**Hand-over after visit: tracked firefighting robot**

The customer runs the fire brigade of a refinery group. They want a radio-controlled tracked robot that takes a water cannon and cameras where they will not send people. With similar brigades we expect 150 a year. It is a mid-priced product: buyers compare offers, but safety decides.

**Water**
- 80 L/s with 10 bar at the nozzle, and a throw of 70 m. Surges at the inlets reach 12 bar.
- Full flow wanted from level to 60° up, aimed 25° to each side. It must never tip over.
- Straight jet or wide fog (100° or more), changed remotely.
- Two 80 mm hoses. The brigades' fixed couplings have a female G3 thread. One inlet comes with a KY80 claw coupling to GB 12514.2 and a blank cap.
- It must cool itself with its own water, even with the jet shut.

**Driving**
- Drags two filled hoses: 3,700 N at the rear.
- 1.2 m/s without hoses; 45 minutes of hard driving per charge.
- Crosses rubble and hose lines.

**Seeing**
- Views ahead, behind and along the jet. The views ahead and behind must be from at least 1.5 m up.
- Room for 3 kg of extra gas sensors up there, and a 3 kg foam tube on the nozzle.

**Size**
- Doorways of 950 mm. At most 1,850 mm long and 1,500 mm high when travelling.
- 520 kg, for their transport.

**Surroundings**
- Flammable gas, group IIB, to the IEC 60079 series. Radiant heat, falling water, IP65.
- Crews want to reach the battery without stripping the machine.

**Our side**
The works cuts, presses, folds, welds, machines and paints. Suppliers nearby offer castings in all the usual methods, forgings, extrusions, mouldings, printed parts, springs, gears, heat treatment, circuit boards and catalogue drives.

**Design reasoning**

**1. The jet, not the driving, sets the layout**

At 10 bar water leaves at √(2 × 10⁶ / 1000) = 44.7 m/s, so 80 L/s pushes back with 80 × 44.7 ≈ 3,600 N, or 360 N per bar. The other cases are 3,700 N of hose drag, 12 bar in the pipes and a gas explosion inside the electrical enclosure.

The nozzle's tilt axis is 822 mm above the ground. A level jet therefore tips the robot back with 3,600 × 0.822 = 2,960 N m. I estimate that the weight holds 1,940 N m about the rear road wheels, with 4 kg of the battery left out as a reserve.

- *More weight.* At 12 bar, with a margin of 1.25, a level jet needs 4,320 × 0.822 × 1.25 = 4,440 N m. That is 2.3 times the weight.
- *A lower nozzle.* It would have to be at 1,940 / (1.25 × 4,320) = 0.36 m, below the deck.
- *Chosen: throttle flat jets.* A butterfly valve in the main rests shut. It may open 43° with the jet at -5°, 50° at 20°, 62° at 30°, and fully from 35°. There the recoil's lever is 0.35 m, so 12 bar gives 1,520 N m and the weight holds 1.27 times that.

The nozzle rises before the valve opens. A tilt sensor, not in the model yet, and a pressure transmitter are to close it further on slopes. If power fails, the actuator's capacitors shut it in 15 s. It gives 55 N m for a 40 N m valve.

**2. Keep the recoil off the aiming drives**

A nozzle beside its tilt swivel would be simpler. Even 91 mm off centre, it would load the slew drive with 3,600 × 0.091 = 328 N m. So the waterway rises, arches to the right and returns, and the jet line crosses both axes. The drives then turn only friction and weight.

Each 5.5 N m gearmotor drives a 55-tooth worm wheel. At 32% efficiency that gives about 97 N m, rated 90. The worm's 4.9° lead angle holds the aim without a brake.

Two four-point bearings, 37 mm between centres, carry each swivel. The slew pair is loaded most at 70° elevation in a 12 bar surge: 4,320 N × 114 mm = 492 N m, or about 14 kN on one bearing against 20 kN static. Water thrust at 12 bar is 1.2 × π/4 × 90² = 7.6 kN, against 45 kN axial. Added together, the two shares come to about 0.9.

The gap round the nozzle's baffle equals a 50 mm bore. A sliding sleeve with 25 mm of stroke changes jet to fog.

**3. One strong hull for battery and drives**

A purged enclosure needs stored air and a wait before each restart. Separate flameproof boxes multiply joints and cable entries. I make the whole hull one flameproof enclosure, designed for 8 bar inside and a 12 bar test.

- The walls are 6.35 mm S355. Three floor ribs and two bulkheads stiffen them, and large windows keep pressure from piling up between chambers. The bending stress of walls and lids at 12 bar has still to be worked out, and ribs added where it passes 355 MPa.
- Three lids lie metal to metal on a 20 mm frame over 25 mm. A rubber strip outside keeps weather out.
- The drive lid sees 0.8 × 390 × 390 = 122 kN on 26 screws, 4.7 kN on average. Prying may raise the worst to an estimated 26.5 kN, and 37 kN at the test. An M8 of class 12.9 yields at 40 kN, so stainless screws must never replace these. A margin of 8% on an estimate proves nothing: the loads on screws and threads must be calculated in detail before the test, and the lid given more screws or a stiffer rim if they are too high.
- No screw hole leads from outside into the chambers, and the pipework and brackets on the lids stand on welded studs.
- Each of the 19 cables leaves by its own flameproof entry. All water joints are outside the hull. Motors, lamps and cameras outside it have flameproof housings of their own. The obstacle sensor is encapsulated, and the charge and aerial sockets are flameproof, since plain ones could ignite the gas.

**4. Pulling two hoses**

The sprocket has 14 teeth at 60 mm pitch, an effective radius of 134 mm. Each side gives 275 N m, so both pull 2 × 275 / 0.134 = 4,100 N. At 107 rpm the robot runs at 1.5 m/s. Towing 3,700 N, power limits it to 2 × 2,300 × 0.94 / 3,700 ≈ 1.2 m/s.

With the motors in line with the sprockets, two of 228 mm take 456 of the 477 mm inside the hull, which leaves no room for reducers. Right-angle 40:1 reducers let the motors lie lengthwise.

Tapered bearings on each shaft take the track's pull, so the reducer sees torque only. Between them a 44.96 mm journal in a 45.2 mm bore forms the flame path. At the 400 N m peak the hub key carries 20 kN over 38 × 3 mm, or 175 MPa.

The 12 N m motor brakes could hold 2 × 12 × 40 / 0.134 = 7.2 kN, but the 400 N m reducers allow 6.0 kN, against 3.5 kN of horizontal recoil at 35° and 12 bar. Grip governs: with 2.5 kN of recoil pressing down, the ground must give friction of 3.5 / (5.9 + 2.5) = 0.42. Wet smooth floors have to be tested, and the valve's limits lowered if the robot slides.

**5. Soft in the middle, stiff at the ends**

Twelve trailing arms follow rubble. The eight middle springs are 31 N/mm. The four end stations turn the track and take recoil, so theirs are 226 N/mm with short travel. Pivot pins are held at both ends, by the hull and an outer plate, and are greased from outside. A screw moves each idler 24 mm forward to tension the track and 36 mm back to fit it.

**6. Water through the middle**

Two inlets with check flaps join in a Y, so one hose can be used alone. The right one carries the coupling and cap; the left is a bare G3 thread. The main pipe is 101.6 × 3 mm stainless: 1.2 × 47.8 / 3 = 19 MPa at 12 bar. Two saddles take the recoil into the hull.

The cooling branch leaves upstream of the main valve, so it works with the jet shut. Eight 3.5 mm holes spray against a cone that spreads water over the robot.

**7. Eyes on a lift**

A fixed head with its front lens at 1,500 mm would be 1,579 mm high, over the travel limit. A screw lifts the head 500 mm instead: 1.1 N m × 2π / 0.004 m at 30% efficiency gives about 500 N. The screw locks itself. A second tube stops the head turning and carries its cable. The head's 1.9 mm roof is too thin to hold a thread, so a laser-cut aluminium plate on it, 130 × 160 × 6.35 mm, takes the extra gas sensors on four M5 threads.

**Making 150 a year**

- *Hull, arms, side plates, sprockets:* laser-cut plate. The hull is folded, MIG-welded and stress relieved before its frame and drive pads are machined, so the flat faces stay flat.
- *Cover, mast casing, camera head:* mostly 1.9 mm sheet, folded and painted.
- *Monitor base and bends:* sand-cast A356, which gives curved waterways without costly dies; seats are machined. The Y inlet is cast stainless.
- *Pins, shafts, wheels, nozzle:* turned. Pivot journals are hardened and ground.
- *Bought:* tracks, motors, reducers, dampers, bearings, worm wheels, valves, battery, drivers, radios and camera modules.

**Assembly**

1. Weld, machine and paint the hull; fit the cable entries.
2. Fit reducers, motors, bearing housings and sprockets.
3. Fit idlers, rollers, arms and inner wheels. Hang the tracks, then add outer wheels and side plates.
4. Fit trays, battery and harness; close the lids.
5. Fit pipework, cover, mast, spray post, monitor and nozzle.
6. Fit the bonnet, last covers and aerials.

**Service**

Two screws free the bonnet; its cables have slack to lift it clear. Under it, the nose cables are freed from four ties on the battery lid. Its 21 screws then come out, with the main fuse just below. With the battery out, the control electronics' plugs are reached through the front bulkhead. The price is at the other two lids: monitor, mast, cover and pipework must come off first.

**Check against the brief**

| Target | Verdict |
|---|---|
| 80 L/s, 10 bar at nozzle | Missed on paper, and to be tested. Water runs at 15 m/s in the 58 mm inlets and 17.6 m/s in the 76 mm waterway, so the losses exceed the 2 bar between the nozzle and a 12 bar inlet: five bends of 76 to 90 mm bore at 0.3 velocity heads take 1.6 bar and the step behind the inlets 0.4, before flaps and valve. The inlets, swivels and bends must all be widened |
| 70 m throw; 100° fog | To be tested; the fog is laid out for 120° |
| Full flow from level to 60° | Missed below 35°, where it is throttled. Will the buyer accept that, or the weight of folding rear props? Even on props, a full level jet at 12 bar needs friction of 4,320 / (597 × 9.81) = 0.74, so sliding on wet floors must be tested first |
| Never tips | Missed with taut hoses: 3,700 N at the tow eye, 0.12 m up, adds 440 N m to the recoil's 1,520, against 1,940 held. The controller therefore holds the valve shut until the driver has backed up to slacken them, then keeps the tracks braked until it shuts again. The rest is to be tested. On level ground the estimated margin is 1.27 at 35° and 12 bar; the throttled openings, slopes and the pull of the hoses are still to be proved |
| Aim | Met: -5 to 70°, 30° each side, where level to 60° and 25° are asked |
| Hose fittings | Met: two male G3 threads, the right one with a KY80 coupling to GB 12514.2 and its cap |
| Cooling with the jet shut | Branch provided; coverage to be tested |
| 3,700 N pull | To be tested. The drives give 4,100 N continuously, which leaves 400 N for the tracks' own resistance; the pull needs friction of 0.63 at the estimated 597 kg, or 0.73 at 520 kg, so wet smooth floors may slip. If the tracks take more than 400 N, the reducers need a higher ratio; if they slip, the lugs need a grippier rubber |
| 1.2 m/s | Met: 1.5 m/s without hoses |
| 45 minutes | Not shown, and to be tested. With an assumed 80% of its capacity usable, the battery gives 110 × 0.8 / 112 = 0.79 hours, or 47 minutes; 100 Ah would give only 43. The usable share must not fall below 112 × 0.75 / 110 = 76%, even cold and aged, or the battery must grow |
| Rubble and hose lines | To be tested; the floor is 130 mm up, but the tow eye hangs to about 94 mm |
| Views; 1.5 m | Met: lenses at 1,711 mm or more, plus a jet camera |
| 3 kg on head and on nozzle | Missed so far: the drives have the force for both and the head has its mounting plate, but the head's cable has no spare cores and the nozzle no fixing. The head needs a cable with more cores, the control board inputs for them, and the nozzle a clamp. Its place has to be worked out with the foam tube: on the sliding sleeve, the tube's drag would load the 500 N actuator |
| Size | Met: about 1,660 mm long with the idlers fully forward, 820 mm wide and 1,290 mm high with the mast down, within 1,850, 950 and 1,500 |
| 520 kg | Missed: estimated 597 kg, from the explosion-proof hull. Lightening it would also cut the tipping margin, so the valve limits would need resetting. With a tenth added for the estimate's error and the changes asked for here, can the buyer's transport carry 597 × 1.1 = 657 kg? |
| Group IIB | Missed so far: there is no type test yet. The model below still lacks the wider waterway, the tilt sensor, the wiring for sensors on the head, the foam tube's clamp, and the coded sockets and stronger or cooled drive chips named under this table; its release waits for all of them, for the type test and for the tests still open |
| IP65, radiant heat | To be tested |
| Battery access | Met: two bonnet screws, four cable ties and 21 lid screws, and nothing else comes off |
| Mid price | Not costed; the works' hours and suppliers' prices must be added up before release |

Two weak spots remain. The slew and elevation drive chips suit short moves only: run without pause in 45 °C air they would pass their temperature limit, so the board needs stronger chips or a heat sink on them. Like plugs on the control board, the two motor plugs among them, are told apart only by marked sleeves. Crossed, they could feed the tipping guard a false pressure, so each socket must be coded to accept only its own plug, which takes other connectors and a new board layout.

design.py (build123d, millimetres) builds the pieces and their assembly, and ends with product, the parts list, where each made piece names the folder of its shop programs. Part 1 of 6:

FILE: design.py
"""Tracked firefighting and reconnaissance robot, 80 L/s. x to its right, y forward from the back of the cover, z up."""
from collections import namedtuple
from contextlib import contextmanager
from functools import cache, wraps
from math import acos, asin, atan2, cos, degrees, hypot, pi, radians, sin, tan

from build123d import *


# Sheet and plate gauges, and the inside radii of their bends
LABEL, SKIN, BRACKET, STAND, PLATE, STOUT, RAIL, SLIDE, HEAVY = 0.61, 1.9, 3.04, 4.76, 6.35, 9.53, 12.7, 15.88, 19.05
BEND_R = {SKIN: 2, BRACKET: 4, STAND: 6, PLATE: 8}
EDGE_BREAK = 0.4  # on cut edges that a hand meets; those that no cutter or tumbler breaks are dressed at the bench before the coat
GASKET_SHEET, GASKET = 2, 1.6  # as cut, and squeezed by a fifth
COARSE = {3: 0.5, 4: 0.7, 5: 0.8, 6: 1, 8: 1.25, 10: 1.5, 12: 1.75, 16: 2}
CLEAR = {3: 3.4, 4: 4.5, 5: 5.5, 6: 6.6, 8: 9, 10: 11, 12: 13.5, 16: 18}
G_HALF, G_HALF_PITCH, G_QUARTER, G_QUARTER_PITCH = 20.96, 1.814, 13.16, 1.337  # ISO 228 G1/2 and G1/4
G_HALF_CORE = 19.05
G_THREE, G_THREE_PITCH = 87.88, 2.309  # ISO 228 G3
SIDES = (-1, 1)
UP, DOWN, AHEAD, BACK, RIGHT, LEFT = (0, 0, 1), (0, 0, -1), (0, 1, 0), (0, -1, 0), (1, 0, 0), (-1, 0, 0)

# Hull: its three chambers are one flameproof enclosure to IEC 60079-1 for gas group IIB, built for 8 bar inside and tested at 12.
# No screw hole passes into it, and each blind hole leaves 3 mm of metal.
HULL_X, HULL_REAR, HULL_NOSE, HULL_FLOOR, HULL_TOP, STERN_R = 245, -45, 1252, 130, 366, 30
STERN_KNEE, STERN_HEEL, NOSE_HEEL, NOSE_KNEE = (HULL_REAR, 175), (0, HULL_FLOOR), (1165, HULL_FLOOR), (HULL_NOSE, 240)
INSIDE_X, INSIDE_Z = HULL_X - PLATE, HULL_FLOOR + PLATE
FRAME_PLATE, FRAME_T, LID = 25.4, 20, 8  # the frame as cut; the frame and the lids' rims as milled and ground after welding
LID_SEAL, LID_PLAY = 5, 2  # the weather strip outside the 25 mm flame path, and the room round the middle of a lid in its hatch
FRAME_INSET, FRAME_TOP = SKIN + 0.5, HULL_TOP + FRAME_T
HATCH_X, HATCHES, LID_LAP = 195, ((45, 435), (545, 775), (850, 1200)), 30  # drive, control and battery chambers
LID_TOP = FRAME_TOP + LID
# The screws across each lid's rear and front, from the middle outward: closer over the bulkheads, and clear of the main valve
PLAIN_ROW, VALVE_ROW, BULKHEAD_ROW = (42, 126), (33, 50, 70, 95, 126), (0, 42, 84, 126)
LID_ROWS = dict(zip(HATCHES, ((PLAIN_ROW, VALVE_ROW), (PLAIN_ROW, BULKHEAD_ROW), (BULKHEAD_ROW, PLAIN_ROW))))
HANDLE_X, BREATHER_AT = 60, (0, 880)  # on the battery's lid
LID_RIB_XS = (-90, 0, 90)  # under the drive chamber's lid
RIB_XS, RIB_T, RIB_H, RIB_LOW = (-101, 0, 101), 7.94, 50, 40  # on the floor, and lower under the battery
BULKHEADS, PORT_D = (442, 810), 30
BULKHEAD_PORTS = (((-60, 290), (-20, 320), (20, 320), (60, 290)), ((-60, 320), (-20, 320), (20, 320)))
WINDOW_AT, WINDOW_SIZE = (154, 276), (136, 144)  # in the bulkheads
# Each cable has its own entry in the frame. From the middle outward, staggered to leave room for a socket spanner
ENTRIES = (("Left aerial", "Spray valve", "Main valve", "Jet video", "Monitor feedback", "Monitor motors", "Microphone", "Charge", "Left lamp", "Left gas sensor"),
           ("Right aerial", "Mast motor", "Head cameras", "Lower limit", "Upper limit", "Pressure", "Obstacle sensor", "Right lamp", "Right gas sensor"))
GLAND_SPOTS = {name: (s * (66 + pitch * k), 490 + 12 * (-1) ** k) for s, pitch, names in zip(SIDES, (18, 20), ENTRIES) for k, name in enumerate(names)}
SKIRT_Z, SKIRT_YS, SKIRT_XS = 376, (70, 276, 555, 835, 1115), (-192, -77, 77, 192)
NOSE_SCREW_XS, NOSE_SCREW_Y = (-215, 215), 1145
STOP_AT, START_AT, ISOLATOR_AT, EARTH_AT = (0, 272), (0, 203), (78, 268), (145, 269)
BUTTON_LABELS, ISOLATOR_LABEL = ((0, 308), (0, 235)), (84, 213)
PANEL_WALL, ISOLATOR_L = PLATE + RAIL, 62
BOSS_H, TIE_H = RIB_H + 2, 5.5
LID_TIES = ([(s * 78, 290) for s in SIDES], [(s * 186, 700) for s in SIDES] + [(-150, 630)], [(s * 192, y) for y in (890, 1100) for s in SIDES])
TRAY_Z = INSIDE_Z + BOSS_H + STAND
DRIVE_TRAY, CONTROL_TRAY = (0, 245, 190, 360), (0, 660, 380, 220)  # middle and size
BATTERY_Y, BATTERY_SIZE, BATTERY_PAD = 1013, (330, 310, 190), 3
BATTERY_Z = INSIDE_Z + RIB_LOW + BATTERY_PAD
SHELF_L, SHELF_H, FUSE_X, CHARGE_X = 50, 115, 40, -75  # the step in the battery's case that carries its posts and the main fuse
SHELF_Y = (SHELF_L - BATTERY_SIZE[1]) / 2
BATTERY_FEET = [(s * 179, BATTERY_Y + k * 100) for s in SIDES for k in SIDES]

# Units on the trays: x, y, then width, length and height
DRIVER_XS, DRIVER_Y, DRIVER_SIZE = (-47, 47), 305, (84, 160, 50)
CONTACTOR, GROUND_BAR, CONTROL_FUSE = (50, 150, 56, 56, 60), (-60, 138, 24, 80, 30), (-15, 150, 20, 44, 24)
BRIDGE_X, BRIDGE_Y, BRIDGE_H, BRIDGE_TIES = 72, 202, 112, (-50, -20, 0, 20)
BRIDGE_FEET = [(s * (BRIDGE_X + 14), BRIDGE_Y) for s in SIDES]
CONVERTER, BARRIER, FUSE_SIZE = (-110, 725, 100, 56, 36), (30, 725, 90, 50, 36), (30, 64, 24)
VIDEO_RADIO, DATA_RADIO = (-146, 621, 76, 80, 30), (146, 621, 56, 70, 24)
BOARD_AT, BOARD_SIZE, BOARD_T, BOARD_LIFT = (0, 612), (200, 110), 1.6, 10
BOARD_HOLES = [(x, y) for x in (-95, 0, 95) for y in (-50, 50)] + [(x, -50) for x in (-48, 48)] + [(-95, 0), (95, 0)]

# The control board's sockets from J1 on: family, x, y and the nets from pin 1 on. Each supply that leaves the hull has a fuse of its own.
SOCKETS = {"Supply": ("JST VH", -72, 42, "+24V_IN GND"),
           "Left gas sensor": ("JST XH", -90, -32, "+24V_GL GND GAS_L"),
           "Left lamp": ("JST XH", -86, -41, "+24V_NL LAMP"),
           "Monitor motors": ("Micro-Fit", -68, -40, "SLEW_1 ELEV_1 JET_1 SLEW_2 ELEV_2 JET_2"),
           "Monitor feedback": ("JST XH", -47, -41, "+5V_MON GND JET_POT SLEW_A SLEW_B ELEV_A ELEV_B"),
           "Spray valve": ("JST XH", -29, -41, "+24V_SV VALVE"),
           "Left driver": ("JST PH", -13, -41, "CANH CANL GND"),
           "Right driver": ("JST PH", 11, -41, "CANH CANL GND"),
           "Panel": ("JST XH", 29, -41, "+24V STOP STOP COIL START GND"),
           "Right lamp": ("JST XH", 49, -41, "+24V_NR LAMP"),
           "Mast motor": ("Micro-Fit", 67, -40, "LIFT_1 LIFT_2 +5V_MAST GND LIFT_A LIFT_B"),
           "Obstacle sensor": ("JST XH", 84, -41, "+24V_NR GND RANGE"),
           "Limit barrier": ("JST XH", 68, 44, "+24V_LIM GND LOW HIGH"),
           "Right gas sensor": ("JST XH", 90, -18, "+24V_GR GND GAS_R"),
           "Data radio": ("JST XH", 89, 20, "+5V GND TX RX"),
           "Video radio": ("JST XH", -91, 16, "+24V GND SOUND"),
           "Pressure": ("JST XH", 88, 9, "+24V_P GND PRESSURE"),
           "Microphone": ("JST XH", -92, -10, "+24V_NL GND SOUND"),
           "Main valve": ("JST XH", -32, -31, "+24V_MV GND OPENING")}
# CAN has a series of its own, and an empty pole keeps each radio's lead out of the barrier's or the microphone's socket beside it
EMPTY_POLES = {"Data radio": 1, "Video radio": 1}

# Running gear
TRACK_X, TRACK_W, BELT, LUG_H, HORN_H, POCKET, LINK_PITCH = 335, 150, 20, 15, 24, 18, 60
SPROCKET_AT, SPROCKET_TEETH = (70, 240), 14
SPROCKET_ROOT = SPROCKET_TEETH * LINK_PITCH / 2 / pi - BELT / 2
WHEEL_D, ROLLER_D, ROLLER_WAIST, IDLER_WAIST = 130, 110, 60, 76
WHEEL_Z = LUG_H + BELT + WHEEL_D / 2
WHEEL_YS = [245 + 170 * k for k in range(6)]
IDLER_AT, ROLLERS = (1223, 328), ((980, 364), (645, 383), (470, 380))
PIVOT, DAMPER_FOOT = (90, 125), (15, 80)  # from the wheel's centre
DAMPER_L, DAMPER_LEANS = 160, [6] + [14.5] * 5
ARM_SWING, DAMPER_TRAVEL = (-4, 18), (-6, 27.2)
CLEVIS_GAP, CLEVIS_SHOULDER, CLEVIS_THREAD = 21, 30, 13  # takes the arm's plate as rolled and coated, and an ISO 7379 screw
CLEVIS_X = CLEVIS_SHOULDER - CLEVIS_GAP / 2
SPRING_WIRE, SPRING_D, SPRING_COILS, SPRING_FREE, SPRING_L, SPRING_SEAT = 6, 44, 7.5, 112, 100, 34
# The end stations turn the track and take the jet's recoil. On their stops they free 30 mm of track; it takes 44 to lift it off the teeth.
END_SWING, END_TRAVEL = (-2, 10), (-3, 15)
END_WIRE, END_SPRING_D, END_COILS, END_FREE, SEAT_D = 9.5, 51, 5, 106, 52  # with 600 N in the tracks the hull rides as drawn, every damper off its stops
WHEEL_IN, WHEEL_OUT, ROLLER_OUT, SPOOL_IN, DISH, CAP_PILOT, CAP_T, CAP_PCD = 29, 67, 49, -49, 4, 6.4, 7, 60  # from the track's middle
WHEEL_CLIP, ROLLER_CLIP = WHEEL_OUT - DISH - CAP_PILOT, ROLLER_OUT - DISH - CAP_PILOT
WHEEL_RECESS = (108, 68, 23)  # outside, inside and depth, on the side of the guide horns
RAIL_X, SIDE_PLATE_X, BUSH_L, EYE_W = HULL_X + RAIL, 394, 50, 16
PIVOT_D, PIVOT_SEAL = 17.92, (22, 3)  # the journal, and the seat of a wiper at each end of its bush
TAKE_UP = (-36, 24)  # right back, the guide horns pass over the idler; forward, it takes up 37 mm of track
JACK_AT, JACK_L, JACK_LUG_Y = (268, 291), 100, 872
SLIDE_BOLTS, SLIDE_REAR, SLIDE_SOLE, SLIDE_BACK = [(y, JACK_AT[1]) for y in (1035, 1135)], 930, 252, 310  # it passes 6 clear of each boss, for its weld
GUIDE_Y, GUIDE_SIZE = 1100, (100, 16)
AXLE_SEAT, BEARING_SEAT, STUB_SEAT, IDLER_SEAT = 25.04, 20.01, 19.98, 29.98  # 25 s6, 20 k6, 20 g6 and 30 g6
HOUSING_PCD, SEAL_CAP_PCD, HUB_PCD = 126, 90, 100
DRIVE_BEARINGS, HOUSING_END, SEAL_CAP_END, HUB_IN, HUB_OUT, SHAFT_KEYS = (231, 281), 306, 318, 320, 380, (165, 350)
DRIVE_SEAT, SHAFT_STEP, SEAL_LAND, SEALS_AT = 45.01, 219, 52, 302  # 45 k6
FLAME_BORE, FLAME_JOURNAL, FLAME_L = 45.2, 44.96, 26  # the shaft's flame path between its bearings: 0.3 at most over 25
PAD_PLATE, PAD_D, PAD_FLATS, PAD_LAP, PAD_BORE, PAD_FACES, PAD_TAP = 25.4, 176, 152, 4, 90, (235, 258), 13.5
REDUCER_BACK, REDUCER_SEAT, REDUCER_BOLTS = 116, 126, [(s * 62, k * 40) for s in SIDES for k in SIDES]
PAD_GROOVE = (107, 99, 2.3)  # outside, inside and depth for an O-ring 100 x 3
REDUCTION = 40
MOTOR_X, MOTOR_Y, MOTOR_BOLTS, MOTOR_BOX = 172, 150, 102, (66, 146)

# Cover
DECK_Z, DECK_REAR, DECK_FRONT, TAIL_Z, LIP_Y, LIP_Z = 545, 235, 1215, 500, 1260, 405
BONNET_Y, BONNET_GAP = 800, 0.5  # the deck ahead of the monitor lifts off
TUNNEL_X, TUNNEL_Z, TUNNEL_FRONT, TUNNEL_LEAN = 94, 528, 240, 15
HOOD_X, HOOD_Z, HOOD_REAR, HOOD_CHEEK, HOOD_RAMP = 108, 594, 1170, 72, 55
LAMP_Z, LAMP_X, NOSE_PORT_X = 490, 92, 26
GAS_AT, DECK_PORT = (262, 522), (-163, 679)
AERIALS = ((-200, 62), (200, 62), (-195, 205))  # the third place takes the charge socket
AERIAL_Z, AERIAL_FEET, SOCKET_WELL = 488, ((-55, -12), (-55, 12)), 36
RATING_Y, RATING_SIZE, RATING_HOLES = -138, (95, 155), [(s * 40.5, k * 70.5) for s in SIDES for k in (-1, 0, 1)]

# Pipework
PIPE_Z, PIPE_D, PIPE_WALL, PIPE_START, ELBOW_R = 452, 101.6, 3, 55, 88.9  # ASME B16.9 3 1/2 in short radius elbow
FORK_Y, FORK_ANGLE, FORK_END, SOCKET_END, SEAT_B, INLET_END, COUPLING_END = 15, 25, 125, 168, 146, 232, 284
INLET_BORE, CLAW_GAP, CLAW_ENTRY, CLAW_TURN = 58, 2, 45, 75
DRAIN_B, PRESSURE_Y, PORT_H, PORT_SEAT, TRANSMITTER_L = 100, 532, 14, 16, 36
FLAP_FACE, FLAP_SWING = 2, 60
FLAP_PIN = (35, SEAT_B - FLAP_FACE - STOUT / 2)
ELBOW_WALL, SADDLE_YS, SADDLE_FEET, SADDLE_EAR = 5.74, (120, 556), [(x, 0) for x in (-110, -78, 78, 110)], 25
FLANGE_D, FLANGE_PCD, FLANGE_T, FLANGE_Z = 220, 180, 19, 573  # EN 1092 DN100 PN16
POST_Y, POST_W, POST_TOP = 376, 44.45, 967
FOOT_X, FOOT_REAR, FOOT_FRONT, FOOT_H = 65, 342, 530, 54
POST_SEAT_X, POST_SEAT_YS = FOOT_X + 9, (FOOT_REAR + 9, FOOT_FRONT - 9)
FOOT_SCREWS = [(s * POST_SEAT_X, y) for s in SIDES for y in POST_SEAT_YS]
FOOT_END_SCREWS = ((-36, -10), (36, -10))
VALVE_Z, VALVE_H, SPRAY_Z = 524, 60, 990
MAIN_VALVE_Y, MAIN_VALVE_L, VALVE_FLANGE, VALVE_STEM = 440, 76, 92, 20  # behind it the cooling spray branches off
VALVE_PCD, VALVE_SQUARE, VALVE_DRIVE_H, VALVE_SOCKET = 50, 14, 80, (-105, -56, 132)  # ISO 5211 F05
SPRAY_SEAT, SPRAY_SKIRT = 76, 8  # the head's holes lie half way down the cap's skirt

# Monitor
MONITOR_Y, SLEW_Z, ARCH_Z, ARCH_R, RETURN_R, RETURN_SPAN, RETURN_DIP, ELEVATION_X = 660, 757, 890, 78, 55, 160, 25, 91
ELEVATION, ELEVATION_RANGE, SLEW_RANGE = 5, (-5, 70), (-30, 30)
# The recoil is 360 N a bar at the nozzle. The main valve rests shut, and opens no further than this, so that the weight holds 1.25 times the
# tipping moment even with a sudden 12 bar at the inlets. The nozzle is raised before the valve opens, and lowered only after it has closed so far.
VALVE_OPENING = {-5: 43, 10: 46, 20: 50, 30: 62, 35: 90}  # degrees, by the jet's elevation
WORM_PHASE = -1  # a right-handed worm turns backward as its wheel turns forward
BEND_D, BEND_BORE, OUTLET_D, WATERWAY, OUTLET_R, OUTLET_END = 100, 86, 92, 76, 50, 112
SWIVEL_D, SWIVEL_LOW, SWIVEL_HIGH, SWIVEL_FLANGE, RING_T = 152, -27, 31, 43, 10  # from the worm's plane
STUDS = [(s * 58, k * 33.5) for s in SIDES for k in SIDES]
MODULE, WHEEL_TEETH, WORM_CENTRES, WORM_PD, WORM_HALF, WHEEL_FACE, BACKLASH = 2, 55, 67, 23.6, 20, 16, 0.25
WORM_ANGLE = degrees(asin(MODULE / WORM_PD))
WORM_LEAD = pi * MODULE / cos(radians(WORM_ANGLE))
WORM_CASE, WORM_JOURNAL, WORM_STUB, WORM_KEY = 66, 12.01, (10.98, 22), 77
WORM_PORT = (46, -WORM_CENTRES - 30, 0)  # grease goes in here
SWIVEL_SEAT, WHEEL_RIM, SEAL_SLEEVE = 116, 115.4, (96, 14)
CLIP_ROOM = (108, 55.6)  # diameter, and depth from the housing's mouth: clears the lugs of the DIN 471 circlip
GEARMOTOR_L, GEARMOTOR_LEAD, GEARMOTOR_BOLTS = 96, (38, 0, 72), [(s * 23, k * 23) for s in SIDES for k in SIDES]
GAUGE_PORT, GAUGE_BOSS, COCK_AT = 68, 64, (-63, 0, -110)
BARREL_FLAT, BARREL_FLATS, BARREL_END, SLEEVE_END, SLEEVE_LUG, SLEEVE_FLAT, SLEEVE_STROKE = 51, (124, 196), 360, 375, 342, 71, 25
SLEEVE_BORE, TOOTH_PCD, NOZZLE_TEETH, BAFFLE = 96, 127, 24, (346, 372)  # the gap round the baffle equals a 50 mm bore: 80 L/s at 10 bar
ACTUATOR_H, ACTUATOR_FEET = 84, [(s * 10, n) for s in SIDES for n in (133, 147)]
ACTUATOR_LEAD = (31, ACTUATOR_H, 175)
STRAP_TOP, STRAP_LOW, JET_CAMERA = (140, 170), ((-108, 200), (-146, 200)), (-127, 275)
BOX_AT, BOX_SIZE, BOX_TILT, BOX_BORE, BOX_PCD = (-131, 28, 92), (150, 160, 80), 21, 122, 136
BOX_INLETS, BOX_OUTLETS, BOX_SIDE_OUTLETS = ((-35, -36), (0, -46), (35, -36)), ((-42, 54), (-7, 54)), ((45, 63), (45, 28))
HANGER_AT, HANGER_TIE = (-154, 68, SWIVEL_FLANGE), -52
BOX_SCREWS, TERMINAL_FEET = ((-55, 16), (0, 8), (55, 16)), ((-26, 5), (34, 5))
TERMINAL_SCREWS = [(x, y + 17) for x, y in TERMINAL_FEET]

# Mast and head
MAST_AT, MAST_STROKE, MAST_LEAD = (160, 355), 500, 4
COLUMN_D, COLUMN_WALL, COLUMN_Z, RAM_D, RAM_WALL, RAM_Z = 69.85, 4.76, 508, 50.8, 2, 552
GUIDE_Z, GUIDE_H, BLOCK_SIZE, MAST_FOOT_H = 1100, 28, (116, 90), 28
MAST_BOLTS = [(s * 45, k * 30) for s in SIDES for k in SIDES]
CONDUIT_AT, CONDUIT_D, CONDUIT_Z = (36, -68), 22.225, 598
CASING_REAR, CASING_TOP = -91, 1130
CASING_SCREWS = [(s * 49, 688 + 141 * k) for s in SIDES for k in range(4)]
CASING_FIXINGS = [(-15, DECK_Z + 14), (-36, GUIDE_Z + 14)]
CASING_STEADY = (-10, 1022)  # a screw whose tip stands just off the column, and backs each side against a push
CASING_FEET = [(s * 48, CASING_REAR - 12) for s in SIDES]
PARTITION_SCREWS = [(s * 28, z) for s in SIDES for z in (DECK_Z + 14,)]
LIMIT_ZS = (612, 1076)
HEAD_X, HEAD_Z, HEAD_SIZE, HEAD_REAR, HEAD_EAVE, HEAD_CHIN = 11, 1162, (204, 235, 119), -98, 26, 18
LENS_X, LENS_Z, FRONT_LENS_Z = 31, 66, 49
HEAD_SCREW_X, HEAD_SCREW_INSET = 72, 14

# Materials and finishes
STEEL, S355, SHEET, C45, ALLOY, STAINLESS = "mild steel S235", "structural steel S355", "steel DC01", "steel C45", "alloy steel 42CrMo4", "stainless steel 304"
ALU, CAST_ALU, BRASS, BRONZE, ACETAL, NBR = "aluminium 6061-T6", "aluminium A356", "brass C360", "phosphor bronze", "acetal (POM)", "rubber NBR"
BLACK, RED, SILVER = "#17181a paint", "#e01a38 paint", "#c4c8ce paint"
ZINC, BRIGHT, ANODISED = "zinc steel", "stainless steel", "black anodised aluminium"


# ---------------------------------------------------------------- Features

PIECES, FEATURES, in_work = {}, {}, []


def declared(entry):
    """Enters a piece in the parts list under its function's name, with the holes and threads that it is given."""
    def declare(make):
        folder = make.__name__.removeprefix("make_")
        name = folder.replace("_", " ").capitalize()
        FEATURES[name] = {"holes": [], "threads": [], "sections": []}
        PIECES[name] = entry | ({} if "bought" in entry else {"folder": folder})

        @cache
        @wraps(make)
        def build():
            in_work.append(FEATURES[name])
            shape = make()
            if threads := in_work.pop()["threads"]:
                PIECES[name]["threads"] = threads
            return shape
        build.piece = name
        return build
    return declare


def made(material, finish, **more):
    return declared({"material": material, "finish": finish, **more})


def bought(what, finish, grams, **more):
    return declared({"bought": what, "finish": finish, "grams": grams, **more})


def circle_of(pcd, count, start=0):
    return [(pcd / 2 * cos(radians(start + 360 * k / count)), pcd / 2 * sin(radians(start + 360 * k / count))) for k in range(count)]


def corners_of(width, length, x=0, y=0):
    return [(x + s * width / 2, y + k * length / 2) for s in SIDES for k in SIDES]


def level(z):
    return Plane.XY.offset(z)


def at_x(x, spots):
    return [(x, y, z) for y, z in spots]


def at_y(y, spots):
    return [(x, y, z) for x, z in spots]


def at_z(z, spots):
    return [(x, y, z) for x, y in spots]


def outline(plane, corners):
    """A sketch through corners (u, v), or (u, v, radius) where one is rounded."""
    points, turns = [Vector(*c[:2]) for c in corners], []
    for k, (corner, point) in enumerate(zip(corners, points)):
        a, b = ((other - point).normalized() for other in (points[k - 1], points[(k + 1) % len(points)]))
        half, radius = radians(a.get_angle(b)) / 2, sum(corner[2:])
        crown = point + (a + b).normalized() * (radius / sin(half) - radius) if radius else None
        turns.append([point + a * (radius / tan(half)), crown, point + b * (radius / tan(half))] if radius else [point])
    edges = [Edge.make_three_point_arc(*turn) for turn in turns if len(turn) > 1]
    edges += [Edge.make_line(turns[k - 1][-1], turn[0]) for k, turn in enumerate(turns)]
    with BuildSketch(plane) as sketch:
        make_face(edges)
    return sketch.sketch


def folded(plane, line, gauge):
    """The section of a folded sheet that lies to the left of a line; a third number is a bend's own inside radius."""
    points = [Vector(*p[:2]) for p in line]
    ways = [(b - a).normalized() for a, b in zip(points, points[1:])]
    near, far = [], []
    for given, point, a, b in zip(line, points, ways[:1] + ways, ways + ways[-1:]):
        across = point + Vector(-a.Y - b.Y, a.X + b.X) * (gauge / (1 + a.dot(b)))
        inner = given[2] if len(given) > 2 else BEND_R[gauge]
        radii = [(), ()] if a is b else [(inner + gauge,), (inner,)][::1 if a.cross(b).Z > 0 else -1]
        near.append((point.X, point.Y, *radii[0]))
        far.append((across.X, across.Y, *radii[1]))
    return outline(plane, near + far[::-1])


def setback(angle, gauge=SKIN):
    return (BEND_R[gauge] + gauge) * tan(radians(angle / 2))


def flange(middle, outward, inward, width, angle, corners, gauge=SKIN):
    """Folds a flange inward from an edge of a sheet's outer face. Its corners are (along the edge, out from the bend)."""
    middle, inward = Vector(middle), Vector(inward)
    along = Vector(outward).cross(inward)
    hinge = Axis(middle + inward * (gauge + BEND_R[gauge]), along)
    edge = outline(Plane(middle, along, along.cross(inward)), [(-width / 2, 0), (width / 2, 0), (width / 2, gauge), (-width / 2, gauge)])
    revolve(edge, hinge, angle)
    extrude(outline(Plane(middle, along, inward), [(-width / 2, 0), (width / 2, 0), *corners]).rotate(hinge, angle), gauge)


def turned(*steps, plane=Plane.XZ):
    """Half the section of a round piece, through (diameter, height) or (diameter, height, chamfer)."""
    points, section = [Vector(s[0] / 2, s[1]) for s in steps], []
    for k, (step, point) in enumerate(zip(steps, points)):
        beside = (points[k - 1], points[(k + 1) % len(points)])
        section += [point + (other - point).normalized() * step[2] for other in beside] if len(step) > 2 else [point]
    section = [(p.X, p.Y) for p in section]
    if in_work:
        in_work[-1]["sections"].append(section)
    return outline(plane, section)


def rod(start, along, d, length, mode=Mode.ADD):
    with Locations(Plane(start, z_dir=along)):
        Cylinder(d / 2, length, align=(Align.CENTER, Align.CENTER, Align.MIN), mode=mode)


def slab(plane, width, length, height, at=(0, 0), radius=0, mode=Mode.ADD):
    with BuildSketch(plane) as sketch, Locations(at):
        RectangleRounded(width, length, radius) if radius else Rectangle(width, length)
    extrude(sketch.sketch, height, mode=mode)


def window(plane, width, length, height, at=(0, 0), radius=0):
    slab(plane, width, length, height, at, radius, Mode.SUBTRACT)


def sink(spots, along, section):
    """Cuts a round hole of that half section at each spot."""
    tool = Solid.revolve(outline(Plane.XZ, section).face(), 360, Axis.Z)
    with Locations(*[Plane(spot, z_dir=along) for spot in spots]):
        add(tool, mode=Mode.SUBTRACT)


def drill(spots, along, d, depth, blind=False, ream=False):
    sink(spots, along, [(0, 0), (d / 2, 0), (d / 2, depth), (0, depth + 0.3 * d * blind)])
    in_work[-1]["holes"] += [{"at": tuple(spot), "along": tuple(along), "d": d, "depth": depth, "blind": blind, "ream": ream} for spot in spots]


def thread(d, pitch, start, end, male=True):
    start, end = ((0, 0, p) if isinstance(p, (int, float)) else tuple(p) for p in (start, end))
    in_work[-1]["threads"].append({"male": male, "d": d, "pitch": pitch, "from": start, "to": end})


def tap(spots, along, d, depth, blind=False, pitch=None):
    """Tapped holes; a blind one is drilled two pitches deeper."""
    pitch = pitch or COARSE[d]
    core = round(d - pitch + 0.01, 1) if d < 14 else G_HALF_CORE if d == G_HALF else d - pitch
    drilled = depth + 2 * pitch * blind
    floor = [(core / 2, depth), (core / 2, drilled), (0, drilled + 0.3 * core)] if blind else [(0, depth)]
    sink(spots, along, [(0, 0), (d / 2, 0), (d / 2, depth), *floor])
    for spot in spots:
        thread(d, pitch, spot, Vector(spot) + Vector(along) * depth, male=False)
        in_work[-1]["holes"].append({"at": tuple(spot), "along": tuple(along), "d": core, "depth": drilled, "blind": blind, "tap": d, "pitch": pitch, "tap_depth": depth})


def hexagon(plane, across, height, mode=Mode.ADD):
    with BuildSketch(plane) as sketch:
        RegularPolygon(across / 2, 6, major_radius=False)
    extrude(sketch.sketch, height, mode=mode)


def tube(outside, bore, length, start=0):
    revolve(turned((bore, start), (outside, start), (outside, start + length), (bore, start + length)))


# ---------------------------------------------------------------- Standard parts

SCREW_NAMES = {"ISO4762": "Cap screw", "ISO7380": "Button screw", "ISO4017": "Bolt", "ISO4026": "Set screw", "ROD": "Stud"}
CAP_HEADS = {3: (5.5, 2.5), 4: (7, 3), 5: (8.5, 4), 6: (10, 5), 8: (13, 6), 10: (16, 8), 12: (18, 10)}
BUTTON_HEADS = {3: (5.7, 2), 4: (7.6, 2.5), 5: (9.5, 3), 6: (10.5, 4)}
HEXAGONS = {6: (10, 4, 5.2), 8: (13, 5.3, 6.8), 10: (16, 6.4, 8.4), 12: (18, 7.5, 10.8), 16: (24, 10, 14.8)}  # across flats, head, nut


def make_screw(kind, d, length):
    with BuildPart() as part:
        rod((0, 0, 0), DOWN, d, length)
        if kind == "ISO4762":
            head, key = CAP_HEADS[d]
            revolve(turned((0, 0), (head, 0), (head, d, d / 10), (0, d)))
            hexagon(level(d), key, -d / 2, Mode.SUBTRACT)
        elif kind == "ISO7380":
            head, key = BUTTON_HEADS[d]
            revolve(turned((0, 0), (head, 0), (head, 0.08 * d), (0.78 * head, 0.35 * d), (0.8 * d, 0.55 * d), (0, 0.55 * d)))
            hexagon(level(0.55 * d), key, -d / 3, Mode.SUBTRACT)
        elif kind == "ISO4017":
            hexagon(Plane.XY, *HEXAGONS[d][:2])
    return part.part


def make_nut(d, across, height):
    with BuildPart() as part:
        hexagon(Plane.XY, across, height)
        Hole(d / 2)
    return part.part


def make_lock_nut(d, across, height):
    with BuildPart() as part:
        hexagon(Plane.XY, across, height)
        rod((0, 0, height), UP, 0.87 * across, 0.3 * d)
        Hole(d / 2)
    return part.part


CLINCH = {3: (4.2, 6.3, 1.5), 4: (5.4, 7.9, 2)}  # shank, body, height
WASHERS = {8: (8.4, 16, 1.6), 12: (13, 24, 2.5)}


def make_clinch_nut(d, shank, body, height):
    with BuildPart() as part:
        revolve(turned((d, -0.9), (shank, -0.9), (shank, 0), (body, 0), (body, height), (d, height)))
    return part.part


def make_rivet(d, grip):
    with BuildPart() as part:
        head = [(d, 0), (1.75 * d, 0), (1.2 * d, 0.42 * d), (0, 0.6 * d)]
        revolve(turned(*[(across, -grip - z) for across, z in head[::-1]], *head))
    return part.part


def make_ring(bore, outside, width):
    with BuildPart() as part:
        tube(outside, bore, width)
    return part.part


def make_dowel(d, length):
    with BuildPart() as part:
        rod((0, 0, 0), UP, d, length)
    return part.part


def make_o_ring(bore, cord):
    with BuildPart() as part:
        Torus((bore + cord) / 2, cord / 2)
    return part.part


def circlip(groove, outside, thickness):
    with BuildPart() as part:
        tube(outside, groove, thickness)
        window(Plane.XY, outside, groove / 8, thickness, (outside / 2, 0))
    return part.part


@bought("circlip DIN 471 20 x 1.2", "blackened steel", 1.3, material="spring steel")
def make_axle_circlip():
    return circlip(19, 25, 1.2)


@bought("circlip DIN 471 90 x 3", "blackened steel", 45, material="spring steel")
def make_swivel_circlip():
    return circlip(86.5, 104.1, 3)


@bought("circlip DIN 471 12 x 1", "blackened steel", 0.5, material="spring steel")
def make_spindle_circlip():
    return circlip(11.5, 15.7, 1)


@bought("circlip DIN 472 32 x 1.2", "blackened steel", 2.2, material="spring steel")
def make_plug_circlip():
    return circlip(27.3, 33.7, 1.2)


def weld_stud(length):
    thread(8, COARSE[8], length, 0)
    return make_dowel(8, length)


@bought("weld stud ISO 13918 M8 x 18", "steel", 6, material=STEEL)
def make_short_stud():
    return weld_stud(18)


@bought("weld stud ISO 13918 M8 x 40", "steel", 13, material=STEEL)
def make_long_stud():
    return weld_stud(40)


def parallel_key(width, height, length):
    with BuildPart() as part:
        with BuildSketch(Plane.YZ):
            SlotOverall(length, width, rotation=90)
        extrude(amount=height)
    return part.part


@bought("parallel key DIN 6885 A 12 x 8 x 50", "steel", 36)
def make_shaft_key():
    return parallel_key(12, 8, 50)


@bought("parallel key DIN 6885 A 6 x 6 x 20", "steel", 5)
def make_swivel_key():
    return parallel_key(6, 6, 20)


@bought("parallel key DIN 6885 A 4 x 4 x 16", "steel", 2)
def make_worm_key():
    return parallel_key(4, 4, 16)


def cable_gland(seal):
    with BuildPart() as part:
        revolve(turned((0, -8), (16, -8), (16, 19), (19, 19), (19, 25, 2), (0, 25)))
        hexagon(Plane.XY, 20, 4)
        hexagon(level(7), 20, 12)
        Hole(4.25)
        tube(9, seal, 8, 6)
        thread(16, 1.5, 0, -8)
    return part.part


@bought("flameproof cable gland M16 x 1.5, nickel-plated brass, for 3 to 4.8 mm", "nickel", 45)
def make_narrow_gland():
    return cable_gland(4.8)


@bought("flameproof cable gland M16 x 1.5, nickel-plated brass, for 4.8 to 6.5 mm", "nickel", 45)
def make_wide_gland():
    return cable_gland(6)


@bought("flameproof cable gland M16 x 1.5, nickel-plated brass, for 6 to 8 mm", "nickel", 45)
def make_charge_gland():
    return cable_gland(6.4)


@bought("flameproof stopping plug M16 x 1.5, nickel-plated brass", "nickel", 25)
def make_stopping_plug():
    with BuildPart() as part:
        rod((0, 0, 0), DOWN, 16, 8)
        hexagon(Plane.XY, 20, 4)
        thread(16, 1.5, 0, -8)
    return part.part


MAST_SOCKET_H = 22


@bought("flameproof connector M17, 6 poles, 9 A: socket with neck M16 x 1.5 and potted lead, for a plug with a locking nut", "nickel", 55)
def make_mast_socket():
    with BuildPart() as part:
        revolve(turned((0, -12), (16, -12, 1), (16, 0), (17, 0), (17, MAST_SOCKET_H, 0.5), (0, MAST_SOCKET_H)))
        hexagon(Plane.XY, 20, 6)
        thread(16, 1.5, 0, -12)
    return part.part


TIE_POST_H = 22


@bought("stand-off cable tie mount 22 high, nylon, with an M4 insert", "black plastic", 4, material="PA6")
def make_tie_post():
    with BuildPart() as part:
        slab(Plane.XY, 8, 12, TIE_POST_H)
        window(level(TIE_POST_H - 3.5), 8, 5, 2)
        tap([(0, 0, 0)], UP, 4, 10)
    return part.part


@bought("self-adhesive cable tie mount 20 x 20, nylon", "black plastic", 1.5, material="PA6")
def make_tie_mount():
    with BuildPart() as part:
        slab(Plane.XY, 20, 20, 2, radius=2)
        slab(Plane.XY, 10, 6, TIE_H)
        window(level(2), 5, 6, 2)
    return part.part


def grommet(wall):
    with BuildPart() as part:
        revolve(turned((22, -3), (32.5, -3, 1), (32.5, 0), (PORT_D, 0), (PORT_D, wall), (36, wall), (36, wall + 3, 1), (22, wall + 3)))
    return part.part


@bought("rubber grommet 22 x 30 for 5 mm plate", "black rubber", 6, material=NBR)
def make_bulkhead_grommet():
    return grommet(STAND)


@bought("rubber grommet 22 x 30 for 2 mm sheet", "black rubber", 5, material=NBR)
def make_deck_grommet():
    return grommet(SKIN)


# ---------------------------------------------------------------- Hull

HULL_LINE = [(HULL_REAR, HULL_TOP, STERN_R), STERN_KNEE, STERN_HEEL, NOSE_HEEL, NOSE_KNEE, (HULL_NOSE, HULL_TOP)]


def lid_screws(hatch):
    x, rear, front = HATCH_X + LID_LAP / 2, hatch[0] - LID_LAP / 2, hatch[1] + LID_LAP / 2
    rows = round((front - rear) / 88)
    sides = [(s * x, rear + (front - rear) * k / rows) for k in range(rows + 1) for s in SIDES]
    return sides + sorted({(s * u, y) for y, across in zip((rear, front), LID_ROWS[hatch]) for u in across for s in SIDES})


def tray_screws(x, y, width, length):
    return corners_of(width - 40, length - 20, x, y)


def unit_screws(x, y, width, length, height):
    """A unit stands on a foot at each end: one screw in a narrow foot, two in a wide one."""
    return sorted(set(corners_of(width - 16 if width > 60 else 0, length + 12, x, y)))


def about(centre, spots):
    return [(centre[0] + u, centre[1] + v) for u, v in spots]


def aerial_feet(x, y):
    return [(x + u * (1 if x > 0 else -1), y + v) for u, v in AERIAL_FEET]


LEG_X, LEG_YS, LEG_FEET = -12, (-118, 52), ((-26, 19), (26, 19))  # the mast's stand
STAND_FEET = [(LEG_X + u, y + s * v) for s, y in zip(SIDES, LEG_YS) for u, v in LEG_FEET]


def pad_slab(plane, inset, height, at=(0, 0), mode=Mode.ADD):
    """The outline of a drive pad; its flats set the pattern of holes upright."""
    with BuildSketch(plane) as sketch, Locations(at):
        Circle(PAD_D / 2 - inset)
        Rectangle(PAD_D, PAD_FLATS - 2 * inset, mode=Mode.INTERSECT)
    extrude(sketch.sketch, height, mode=mode)


@made(S355, BLACK)
def make_hull_side():
    with BuildPart() as part:
        corners = [(*c[:2], PLATE + (c[2] if len(c) > 2 else BEND_R[PLATE])) for c in HULL_LINE[:-1]]
        extrude(outline(Plane.YZ, corners + HULL_LINE[-1:]), PLATE / 2, both=True)
        pad_slab(Plane.YZ.offset(-PLATE / 2), PAD_LAP - 0.25, PLATE, SPROCKET_AT, Mode.SUBTRACT)
    return part.part


@made(S355, BLACK)
def make_drive_pad():
    """Welded all round into the hull's side, then faced and bored. Blind holes take the bearing housing outside and the reducer inside."""
    (inner, outer), (groove_out, groove_in, depth) = PAD_FACES, PAD_GROOVE
    with BuildPart() as part:
        pad_slab(level(inner), PAD_LAP, HULL_X - inner)
        pad_slab(level(HULL_X), 0, outer - HULL_X)
        revolve(turned((0, inner), (PAD_BORE, inner), (PAD_BORE, outer - 0.5), (PAD_BORE + 1, outer), (0, outer)), mode=Mode.SUBTRACT)
        with BuildSketch(level(outer)):
            Circle(groove_out / 2)
            Circle(groove_in / 2, mode=Mode.SUBTRACT)
        extrude(amount=-depth, mode=Mode.SUBTRACT)
        tap(at_z(outer, circle_of(HOUSING_PCD, 6)), DOWN, 10, PAD_TAP, blind=True)
        tap(at_z(inner, REDUCER_BOLTS), UP, 10, PAD_TAP, blind=True)
    return part.part


@made(S355, BLACK)
def make_hull_belly():
    with BuildPart() as part:
        extrude(folded(Plane.YZ, [(HATCHES[0][0] - 3, HULL_TOP), *HULL_LINE], PLATE), INSIDE_X, both=True)
        drill(at_y(HULL_REAR, [STOP_AT, START_AT]), AHEAD, 22.5, PLATE)
        drill(at_y(HULL_REAR, [EARTH_AT]), AHEAD, CLEAR[6], PLATE)
        drill(at_y(HULL_REAR, [ISOLATOR_AT]), AHEAD, 30.5, PLATE)
        drill([(x, NOSE_SCREW_Y, HULL_FLOOR) for x in NOSE_SCREW_XS], UP, CLEAR[6], PLATE)
    return part.part


@made(STEEL, BLACK)
def make_panel_pad():
    """Welded inside the stern, it gives the buttons and the isolator eight turns of flameproof thread."""
    with BuildPart() as part:
        extrude(outline(Plane.XZ, [(-26, 184, 6), (26, 184, 6), (26, 234, 6), (110, 234, 6), (110, 302, 6), (-26, 302, 6)]), -RAIL)
        tap(at_y(0, [STOP_AT, START_AT]), AHEAD, 22, RAIL, pitch=1.5)
        tap(at_y(0, [ISOLATOR_AT]), AHEAD, 30, RAIL, pitch=1.5)
    return part.part


def on_slope(heel, knee, z):
    """The point at a height on the inside of one of the belly's slopes."""
    run = (knee[0] - heel[0]) / (knee[1] - heel[1])
    return (heel[0] + run * (z - heel[1] - PLATE * hypot(1, 1 / run)), z)


@made(S355, BLACK)
def make_floor_rib():
    """Three of them carry the pressure of an explosion from the floor to the stern, the bulkheads and the nose."""
    high, low, drop = INSIDE_Z + RIB_H, INSIDE_Z + RIB_LOW, HATCHES[2][0]
    stern, nose = (STERN_HEEL, STERN_KNEE), (NOSE_HEEL, NOSE_KNEE)
    with BuildPart() as part:
        extrude(outline(Plane.YZ, [on_slope(*stern, low - 4), (*on_slope(*stern, INSIDE_Z), 12), (*on_slope(*nose, INSIDE_Z), 12), on_slope(*nose, low),
                                   (drop, low, 20), (drop - 20, high, 20), (10, high, 20)]), RIB_T / 2, both=True)
    return part.part


def bulkhead_blank(ports):
    """It ties the floor's ribs to the frame. Its windows open three tenths of the hull's section, so that no pressure piles up from chamber to chamber."""
    slab(Plane.XZ, 2 * INSIDE_X, HULL_TOP - INSIDE_Z, -STAND, (0, (HULL_TOP + INSIDE_Z) / 2))
    for x in RIB_XS:
        window(Plane.XZ, RIB_T + 0.3, 2 * RIB_H + 0.3, -STAND, (x, INSIDE_Z))
    for s in SIDES:
        window(Plane.XZ, *WINDOW_SIZE, -STAND, (s * WINDOW_AT[0], WINDOW_AT[1]), 50)
    drill(at_y(0, ports), AHEAD, PORT_D, STAND)


@made(S355, BLACK)
def make_rear_bulkhead():
    with BuildPart() as part:
        bulkhead_blank(BULKHEAD_PORTS[0])
    return part.part


@made(S355, BLACK)
def make_front_bulkhead():
    """With the battery out, the board, the radios and the converter are reached through its windows."""
    with BuildPart() as part:
        bulkhead_blank(BULKHEAD_PORTS[1])
    return part.part


@made(STEEL, BLACK)
def make_blind_boss():
    """Welded all round behind a screw hole, it keeps the hull tight."""
    with BuildPart() as part:
        revolve(turned((0, -20), (18, -20, 1), (18, 0, 0.5), (0, 0)))
        tap([(0, 0, 0)], DOWN, 6, 12, blind=True)
    return part.part


@made(S355, BLACK)
def make_top_frame():
    half = HULL_X - FRAME_INSET
    with BuildPart() as part:
        slab(Plane.XY, 2 * half, HULL_NOSE - FRAME_INSET, FRAME_T, (0, (HULL_NOSE + FRAME_INSET) / 2), 3)
        for rear, front in HATCHES:
            window(Plane.XY, 2 * HATCH_X, front - rear, FRAME_T, (0, (rear + front) / 2), 10)
            tap(at_z(FRAME_T, lid_screws((rear, front))), DOWN, 8, 12, blind=True)
        tap(at_z(FRAME_T, GLAND_SPOTS.values()), DOWN, 16, FRAME_T, pitch=1.5)
        z = SKIRT_Z - HULL_TOP
        for s in SIDES:
            tap([(s * half, y, z) for y in SKIRT_YS], (-s, 0, 0), 6, 11, blind=True)
        tap([(x, FRAME_INSET, z) for x in SKIRT_XS], AHEAD, 6, 11, blind=True)
        tap([(x, HULL_NOSE, z) for x in NOSE_SCREW_XS], BACK, 6, 11, blind=True)
    return part.part


def hatch_slab(hatch, lap, z, height, mode=Mode.ADD):
    slab(level(z), 2 * (HATCH_X + lap), hatch[1] - hatch[0] + 2 * lap, height, (0, sum(hatch) / 2), lap - LID_LAP / 2, mode)


def lid_blank(hatch):
    """A lid's machined rim lies on the frame metal to metal, greased; the rebate round it squeezes the weather strip."""
    slab(Plane.XY, 2 * (HATCH_X - LID_PLAY), hatch[1] - hatch[0] - 2 * LID_PLAY, LID - STOUT, (0, sum(hatch) / 2), 10)
    hatch_slab(hatch, LID_LAP - LID_SEAL, 0, GASKET)
    hatch_slab(hatch, LID_LAP, GASKET, LID - GASKET)
    drill(at_z(LID, lid_screws(hatch)), DOWN, CLEAR[8], LID)


@made(S355, BLACK)
def make_drive_lid():
    with BuildPart() as part:
        lid_blank(HATCHES[0])
    return part.part


@made(S355, BLACK)
def make_control_lid():
    with BuildPart() as part:
        lid_blank(HATCHES[1])
    return part.part

@made(S355, BLACK)
def make_battery_lid():
    with BuildPart() as part:
        lid_blank(HATCHES[2])
        tap(at_z(LID, [BREATHER_AT]), DOWN, 16, STOUT, pitch=1.5)
    return part.part


@made(S355, BLACK)
def make_lid_rib():
    """Stiffens a large lid against an explosion inside; the pair on the battery's lid are its handles."""
    with BuildPart() as part:
        extrude(outline(Plane.YZ, [(-186, 0), (186, 0), (186, 10, 4), (75, 52, 20), (-75, 52, 20), (-186, 10, 4)]), STOUT / 2, both=True)
        window(Plane.YZ.offset(-STOUT / 2), 115, 30, STOUT, (0, 25), 12)
    return part.part


@bought("flameproof breather M16 x 1.5, sintered stainless, IP66", BRIGHT, 45)
def make_breather():
    with BuildPart() as part:
        revolve(turned((0, -10), (16, -10, 1), (16, 0), (20, 0), (20, 16, 2), (0, 16)))
        hexagon(Plane.XY, 22, 9)
        thread(16, 1.5, 0, -10)
    return part.part


def lid_gasket(hatch):
    with BuildPart() as part:
        hatch_slab(hatch, LID_LAP, 0, GASKET_SHEET)
        hatch_slab(hatch, LID_LAP - LID_SEAL, 0, GASKET_SHEET, Mode.SUBTRACT)
    return part.part


@made(NBR, "black rubber")
def make_drive_gasket():
    return lid_gasket(HATCHES[0])


@made(NBR, "black rubber")
def make_control_gasket():
    return lid_gasket(HATCHES[1])


@made(NBR, "black rubber")
def make_battery_gasket():
    return lid_gasket(HATCHES[2])


@made(STEEL, BLACK)
def make_floor_boss():
    with BuildPart() as part:
        revolve(turned((0, 0), (18, 0, 0.5), (18, BOSS_H, 0.5), (0, BOSS_H)))
        tap([(0, 0, BOSS_H)], DOWN, 6, 14, blind=True)
    return part.part


@made(STEEL, BLACK)
def make_tow_boss():
    with BuildPart() as part:
        revolve(turned((0, 0), (40, 0, 0.5), (40, 18, 1), (0, 18)))
        tap([(0, 0, 18)], DOWN, 12, 18)
    return part.part


@bought("high-tensile eye bolt M12, 750 kg in any direction, zinc flake coated", ZINC, 180)
def make_tow_eye():
    with BuildPart() as part:
        revolve(turned((0, -17), (12, -17), (12, 0), (30, 0), (30, 8, 4), (0, 8)))
        with Locations((0, 0, 28)):
            Torus(20, 5.5, rotation=(0, 90, 0))
        thread(12, 1.75, 0, -17)
    return part.part


@made(STAINLESS, BRIGHT)
def make_nose_plate():
    wrap = PLATE + BEND_R[PLATE] - 4
    with BuildPart() as part:
        line = [(HULL_NOSE, FRAME_TOP), (*NOSE_KNEE, wrap), (*NOSE_HEEL, wrap), (NOSE_SCREW_Y - 20, HULL_FLOOR)]
        extrude(folded(Plane.YZ, line, SKIN), HULL_X - 3, both=True)
        drill([(x, HULL_NOSE + SKIN, SKIRT_Z) for x in NOSE_SCREW_XS], BACK, 7, SKIN)
        drill([(x, NOSE_SCREW_Y, HULL_FLOOR - SKIN) for x in NOSE_SCREW_XS], UP, 7, SKIN)
    return part.part


@made(STAINLESS, BRIGHT)
def make_button_label():
    with BuildPart() as part:
        slab(Plane.XY, 55, 22, LABEL, radius=1.5)
    return part.part


@made(STAINLESS, BRIGHT)
def make_isolator_label():
    with BuildPart() as part:
        slab(Plane.XY, 88, 24, LABEL, radius=1.5)
    return part.part


# ---------------------------------------------------------------- Electrics in the hull

@made("aluminium 5052-H32", "aluminium")
def make_cable_bridge():
    with BuildPart() as part:
        half = [(BRIDGE_X + 22, BRACKET), (BRIDGE_X, BRACKET), (BRIDGE_X, BRIDGE_H)]
        extrude(folded(Plane.XZ, half + [(-x, z) for x, z in half[::-1]], BRACKET), 11, both=True)
        for x in BRIDGE_TIES:
            for s in SIDES:
                window(level(BRIDGE_H), 3.2, 8, -BRACKET, (x + s * 5, 0), 1)
        drill([(x, 0, BRACKET) for x, _ in BRIDGE_FEET], DOWN, CLEAR[4], BRACKET)
    return part.part


def tray(place, units):
    x, y, width, length = place
    slab(Plane.XY, width, length, -STAND, (x, y), 6)
    drill(at_z(0, tray_screws(*place)), DOWN, CLEAR[6], STAND)
    tap(at_z(0, [spot for unit in units for spot in unit_screws(*unit)]), DOWN, 4, STAND)


DRIVERS = [(x, DRIVER_Y, *DRIVER_SIZE) for x in DRIVER_XS]


@made("aluminium 5052-H32", "aluminium")
def make_drive_tray():
    with BuildPart() as part:
        tray(DRIVE_TRAY, [*DRIVERS, CONTACTOR, GROUND_BAR, CONTROL_FUSE])
        tap(at_z(0, BRIDGE_FEET), DOWN, 4, STAND)
    return part.part


@made("aluminium 5052-H32", "aluminium")
def make_control_tray():
    with BuildPart() as part:
        tray(CONTROL_TRAY, [CONVERTER, BARRIER, VIDEO_RADIO, DATA_RADIO])
        tap(at_z(0, about(BOARD_AT, BOARD_HOLES)), DOWN, 3, STAND)
    return part.part


def footed_unit(width, length, height, studs=(), stud_d=6, sockets=()):
    """A case on two feet, with terminal studs and round sockets (x, y, diameter) on its top."""
    with BuildPart() as part:
        slab(Plane.XY, width, length + 22, 3, radius=3)
        slab(Plane.XY, width, length, height, radius=3)
        drill(at_z(3, unit_screws(0, 0, width, length, height)), DOWN, CLEAR[4], 3)
        for stud in at_z(height, studs):
            rod(stud, UP, stud_d, 12)
        for x, y, d in sockets:
            rod((x, y, height), UP, d, SOCKET_H)
    return part.part


DRIVER_SUPPLY, DRIVER_PHASES = ((18, -62), (-18, -62)), ((0, -20), (0, 6), (0, 32))
CONTACTOR_STUDS, GROUND_STUDS, FUSE_STUDS = ((0, -15), (0, 15)), ((0, -28), (0, 0), (0, 28)), ((0, 20), (0, -20))
SOCKET_H, DRIVER_SOCKETS = 10, ((0, 64, 12), (-27, 64, 8), (27, 64, 8))
VIDEO_SOCKETS, DATA_SOCKETS = ((24, -24, 6.35), (-8, -24, 8), (0, 2, 8), (0, 28, 8)), ((-12, -22, 6.35), (0, 11, 8))
BATTERY_POSTS, ISOLATOR_STUDS = ((145, SHELF_Y), (-20, SHELF_Y)), ((16, 0), (-16, 0))


@bought("brushless servo driver 48 V, 80 A, 120 A peak, CAN, with brake output and regeneration", "aluminium", 1100)
def make_motor_driver():
    return footed_unit(*DRIVER_SIZE, DRIVER_SUPPLY + DRIVER_PHASES, sockets=DRIVER_SOCKETS)


@bought("sealed DC contactor 200 A, coil 24 V 0.3 A, with precharge resistor", "black plastic", 450)
def make_contactor():
    return footed_unit(*CONTACTOR[2:], CONTACTOR_STUDS, 8)


@bought("insulated bus bar 250 A, 3 x M8", "black plastic", 160)
def make_ground_bar():
    return footed_unit(*GROUND_BAR[2:], GROUND_STUDS, 8)


@bought("resettable fuse (thermal breaker) 58 V 10 A, resets when the isolator is opened", "black plastic", 30)
def make_control_fuse():
    return footed_unit(*CONTROL_FUSE[2:])


@bought("fuse holder with bolt-down fuse 70 V 150 A", "black plastic", 120)
def make_main_fuse():
    return footed_unit(*FUSE_SIZE, FUSE_STUDS, 8)


@bought("intrinsically safe isolating switch amplifier [Ex ia] for two NAMUR sensors, 24 V 1 W, NPN outputs", "#2f6db5 plastic", 130)
def make_limit_barrier():
    return footed_unit(*BARRIER[2:])


@bought("DC-DC converter 48 V to 24 V 240 W", "aluminium", 420)
def make_converter():
    return footed_unit(*CONVERTER[2:])


@bought("COFDM video transmitter 350 MHz 24 V 20 W, three camera inputs with short-proof 12 V feeds, and sound", "aluminium", 380)
def make_video_radio():
    return footed_unit(*VIDEO_RADIO[2:], sockets=VIDEO_SOCKETS)


@bought("serial data radio 433 MHz 5 V 2 W, with LVTTL serial lines", "aluminium", 140)
def make_data_radio():
    return footed_unit(*DATA_RADIO[2:], sockets=DATA_SOCKETS)


@made("FR4", "green plastic")
def make_control_board():
    with BuildPart() as part:
        slab(Plane.XY, *BOARD_SIZE, BOARD_T)
        drill(at_z(BOARD_T, BOARD_HOLES), DOWN, 3.2, BOARD_T)
    return part.part


@bought("hexagon spacer M3 x 10, male and female, brass", "brass", 2)
def make_board_spacer():
    with BuildPart() as part:
        hexagon(Plane.XY, 5.5, BOARD_LIFT)
        rod((0, 0, 0), DOWN, 3, 5)
        thread(3, 0.5, 0, -5)
        tap([(0, 0, BOARD_LIFT)], DOWN, 3, 7)
    return part.part


@bought("lithium battery pack 13S 48 V 110 Ah, 150 A, in a sealed steel case, with management board, protection, thermistors and a switched charge port fused at 12 A", "#2d4a73 paint", 44000)
def make_battery():
    (width, length, height), foot = BATTERY_SIZE, INSIDE_Z + BOSS_H - BATTERY_Z
    with BuildPart() as part:
        slab(Plane.XY, width, length, height, radius=6)
        window(level(SHELF_H), width, SHELF_L, height, (0, SHELF_Y))
        slab(level(foot), width + 50, length - 70, 4, radius=5)
        drill([(x, y - BATTERY_Y, foot + 4) for x, y in BATTERY_FEET], DOWN, CLEAR[6], 4)
        for post in at_z(SHELF_H, BATTERY_POSTS):
            rod(post, UP, 24, FUSE_SIZE[2])
            rod(post, UP, 8, FUSE_SIZE[2] + 14)
        tap([(FUSE_X + y, SHELF_Y, SHELF_H) for _, y in unit_screws(0, 0, *FUSE_SIZE)], DOWN, 4, 8)
        for s in SIDES:  # folding handles
            slab(level(height), 44, 130, 8, (s * 130, SHELF_L / 2), 8)
            window(level(height), 26, 110, 8, (s * 130, SHELF_L / 2), 3)
    return part.part


@made(NBR, "black rubber")
def make_battery_pad():
    with BuildPart() as part:
        slab(Plane.XY, 2 * RIB_XS[-1] + 20, BATTERY_SIZE[1] - 10, BATTERY_PAD, radius=10)
    return part.part


@bought("flameproof emergency stop button M22, mushroom 40, normally closed, 24 V 3 A", "red plastic", 140)
def make_stop_button():
    with BuildPart() as part:
        revolve(turned((0, -45), (20, -45), (20, -20), (22, -20), (22, 0), (38, 0), (38, 12, 1), (24, 12), (24, 20), (40, 20), (40, 32, 4), (0, 34)))
        thread(22, 1.5, 0, -20)
    return part.part


@bought("flameproof push button M22, normally open, 24 V 3 A", "#1a9a86 plastic", 110)
def make_start_button():
    with BuildPart() as part:
        revolve(turned((0, -45), (20, -45), (20, -20), (22, -20), (22, 0), (30, 0), (30, 16, 1.5), (21, 16), (21, 13), (20, 13), (20, 17, 1), (0, 17)))
        thread(22, 1.5, 0, -20)
    return part.part


ISOLATOR = "flameproof rotary battery isolator switch 60 V 200 A, with detents, brass neck M30 x 1.5"


@bought(ISOLATOR, "black paint", 480)
def make_isolator():
    with BuildPart() as part:
        revolve(turned((0, -ISOLATOR_L), (64, -ISOLATOR_L, 3), (64, -PANEL_WALL), (30, -PANEL_WALL), (30, 12), (12.1, 12), (12.1, -20), (0, -20)))
        thread(30, 1.5, -PANEL_WALL, 12)
        for stud in at_z(-ISOLATOR_L, ISOLATOR_STUDS):
            rod(stud, DOWN, 8, 14)
    return part.part


@bought(ISOLATOR, "brass", 38)
def make_isolator_spindle():
    with BuildPart() as part:
        rod((0, 0, -20), UP, 12, 32.5)
        slab(level(12.5), 8, 8, 13)
    return part.part


@bought("sealed panel nut M30 x 1.5, 74 across", "black plastic", 50, material="PA6")
def make_isolator_nut():
    with BuildPart() as part:
        revolve(turned((30, 0), (74, 0), (74, 12, 2), (30, 12)))
        thread(30, 1.5, 0, 12, male=False)
    return part.part


@bought("bar knob 66 for an 8 mm square", "black plastic", 70, material="PA6")
def make_isolator_knob():
    with BuildPart() as part:
        revolve(turned((0, 12.5), (66, 12.5), (62, 30, 4), (0, 30)))
        slab(level(30), 14, 54, 16, radius=5)
        window(level(12.5), 7.96, 7.96, 14)
    return part.part


# ---------------------------------------------------------------- Track drive: z runs outward from the robot's middle

REDUCER = f"helical-bevel gearbox reducer {REDUCTION}:1, 400 N m, hollow shaft 40"
TRACK_MOTOR = "brushless motor 48 V 2300 W, 7.3 N m, 15 N m peak, full power up to 4300 rpm, with Hall sensors, encoder and 12 N m spring brake"
MOTOR_FACE = MOTOR_Y - SPROCKET_AT[0]
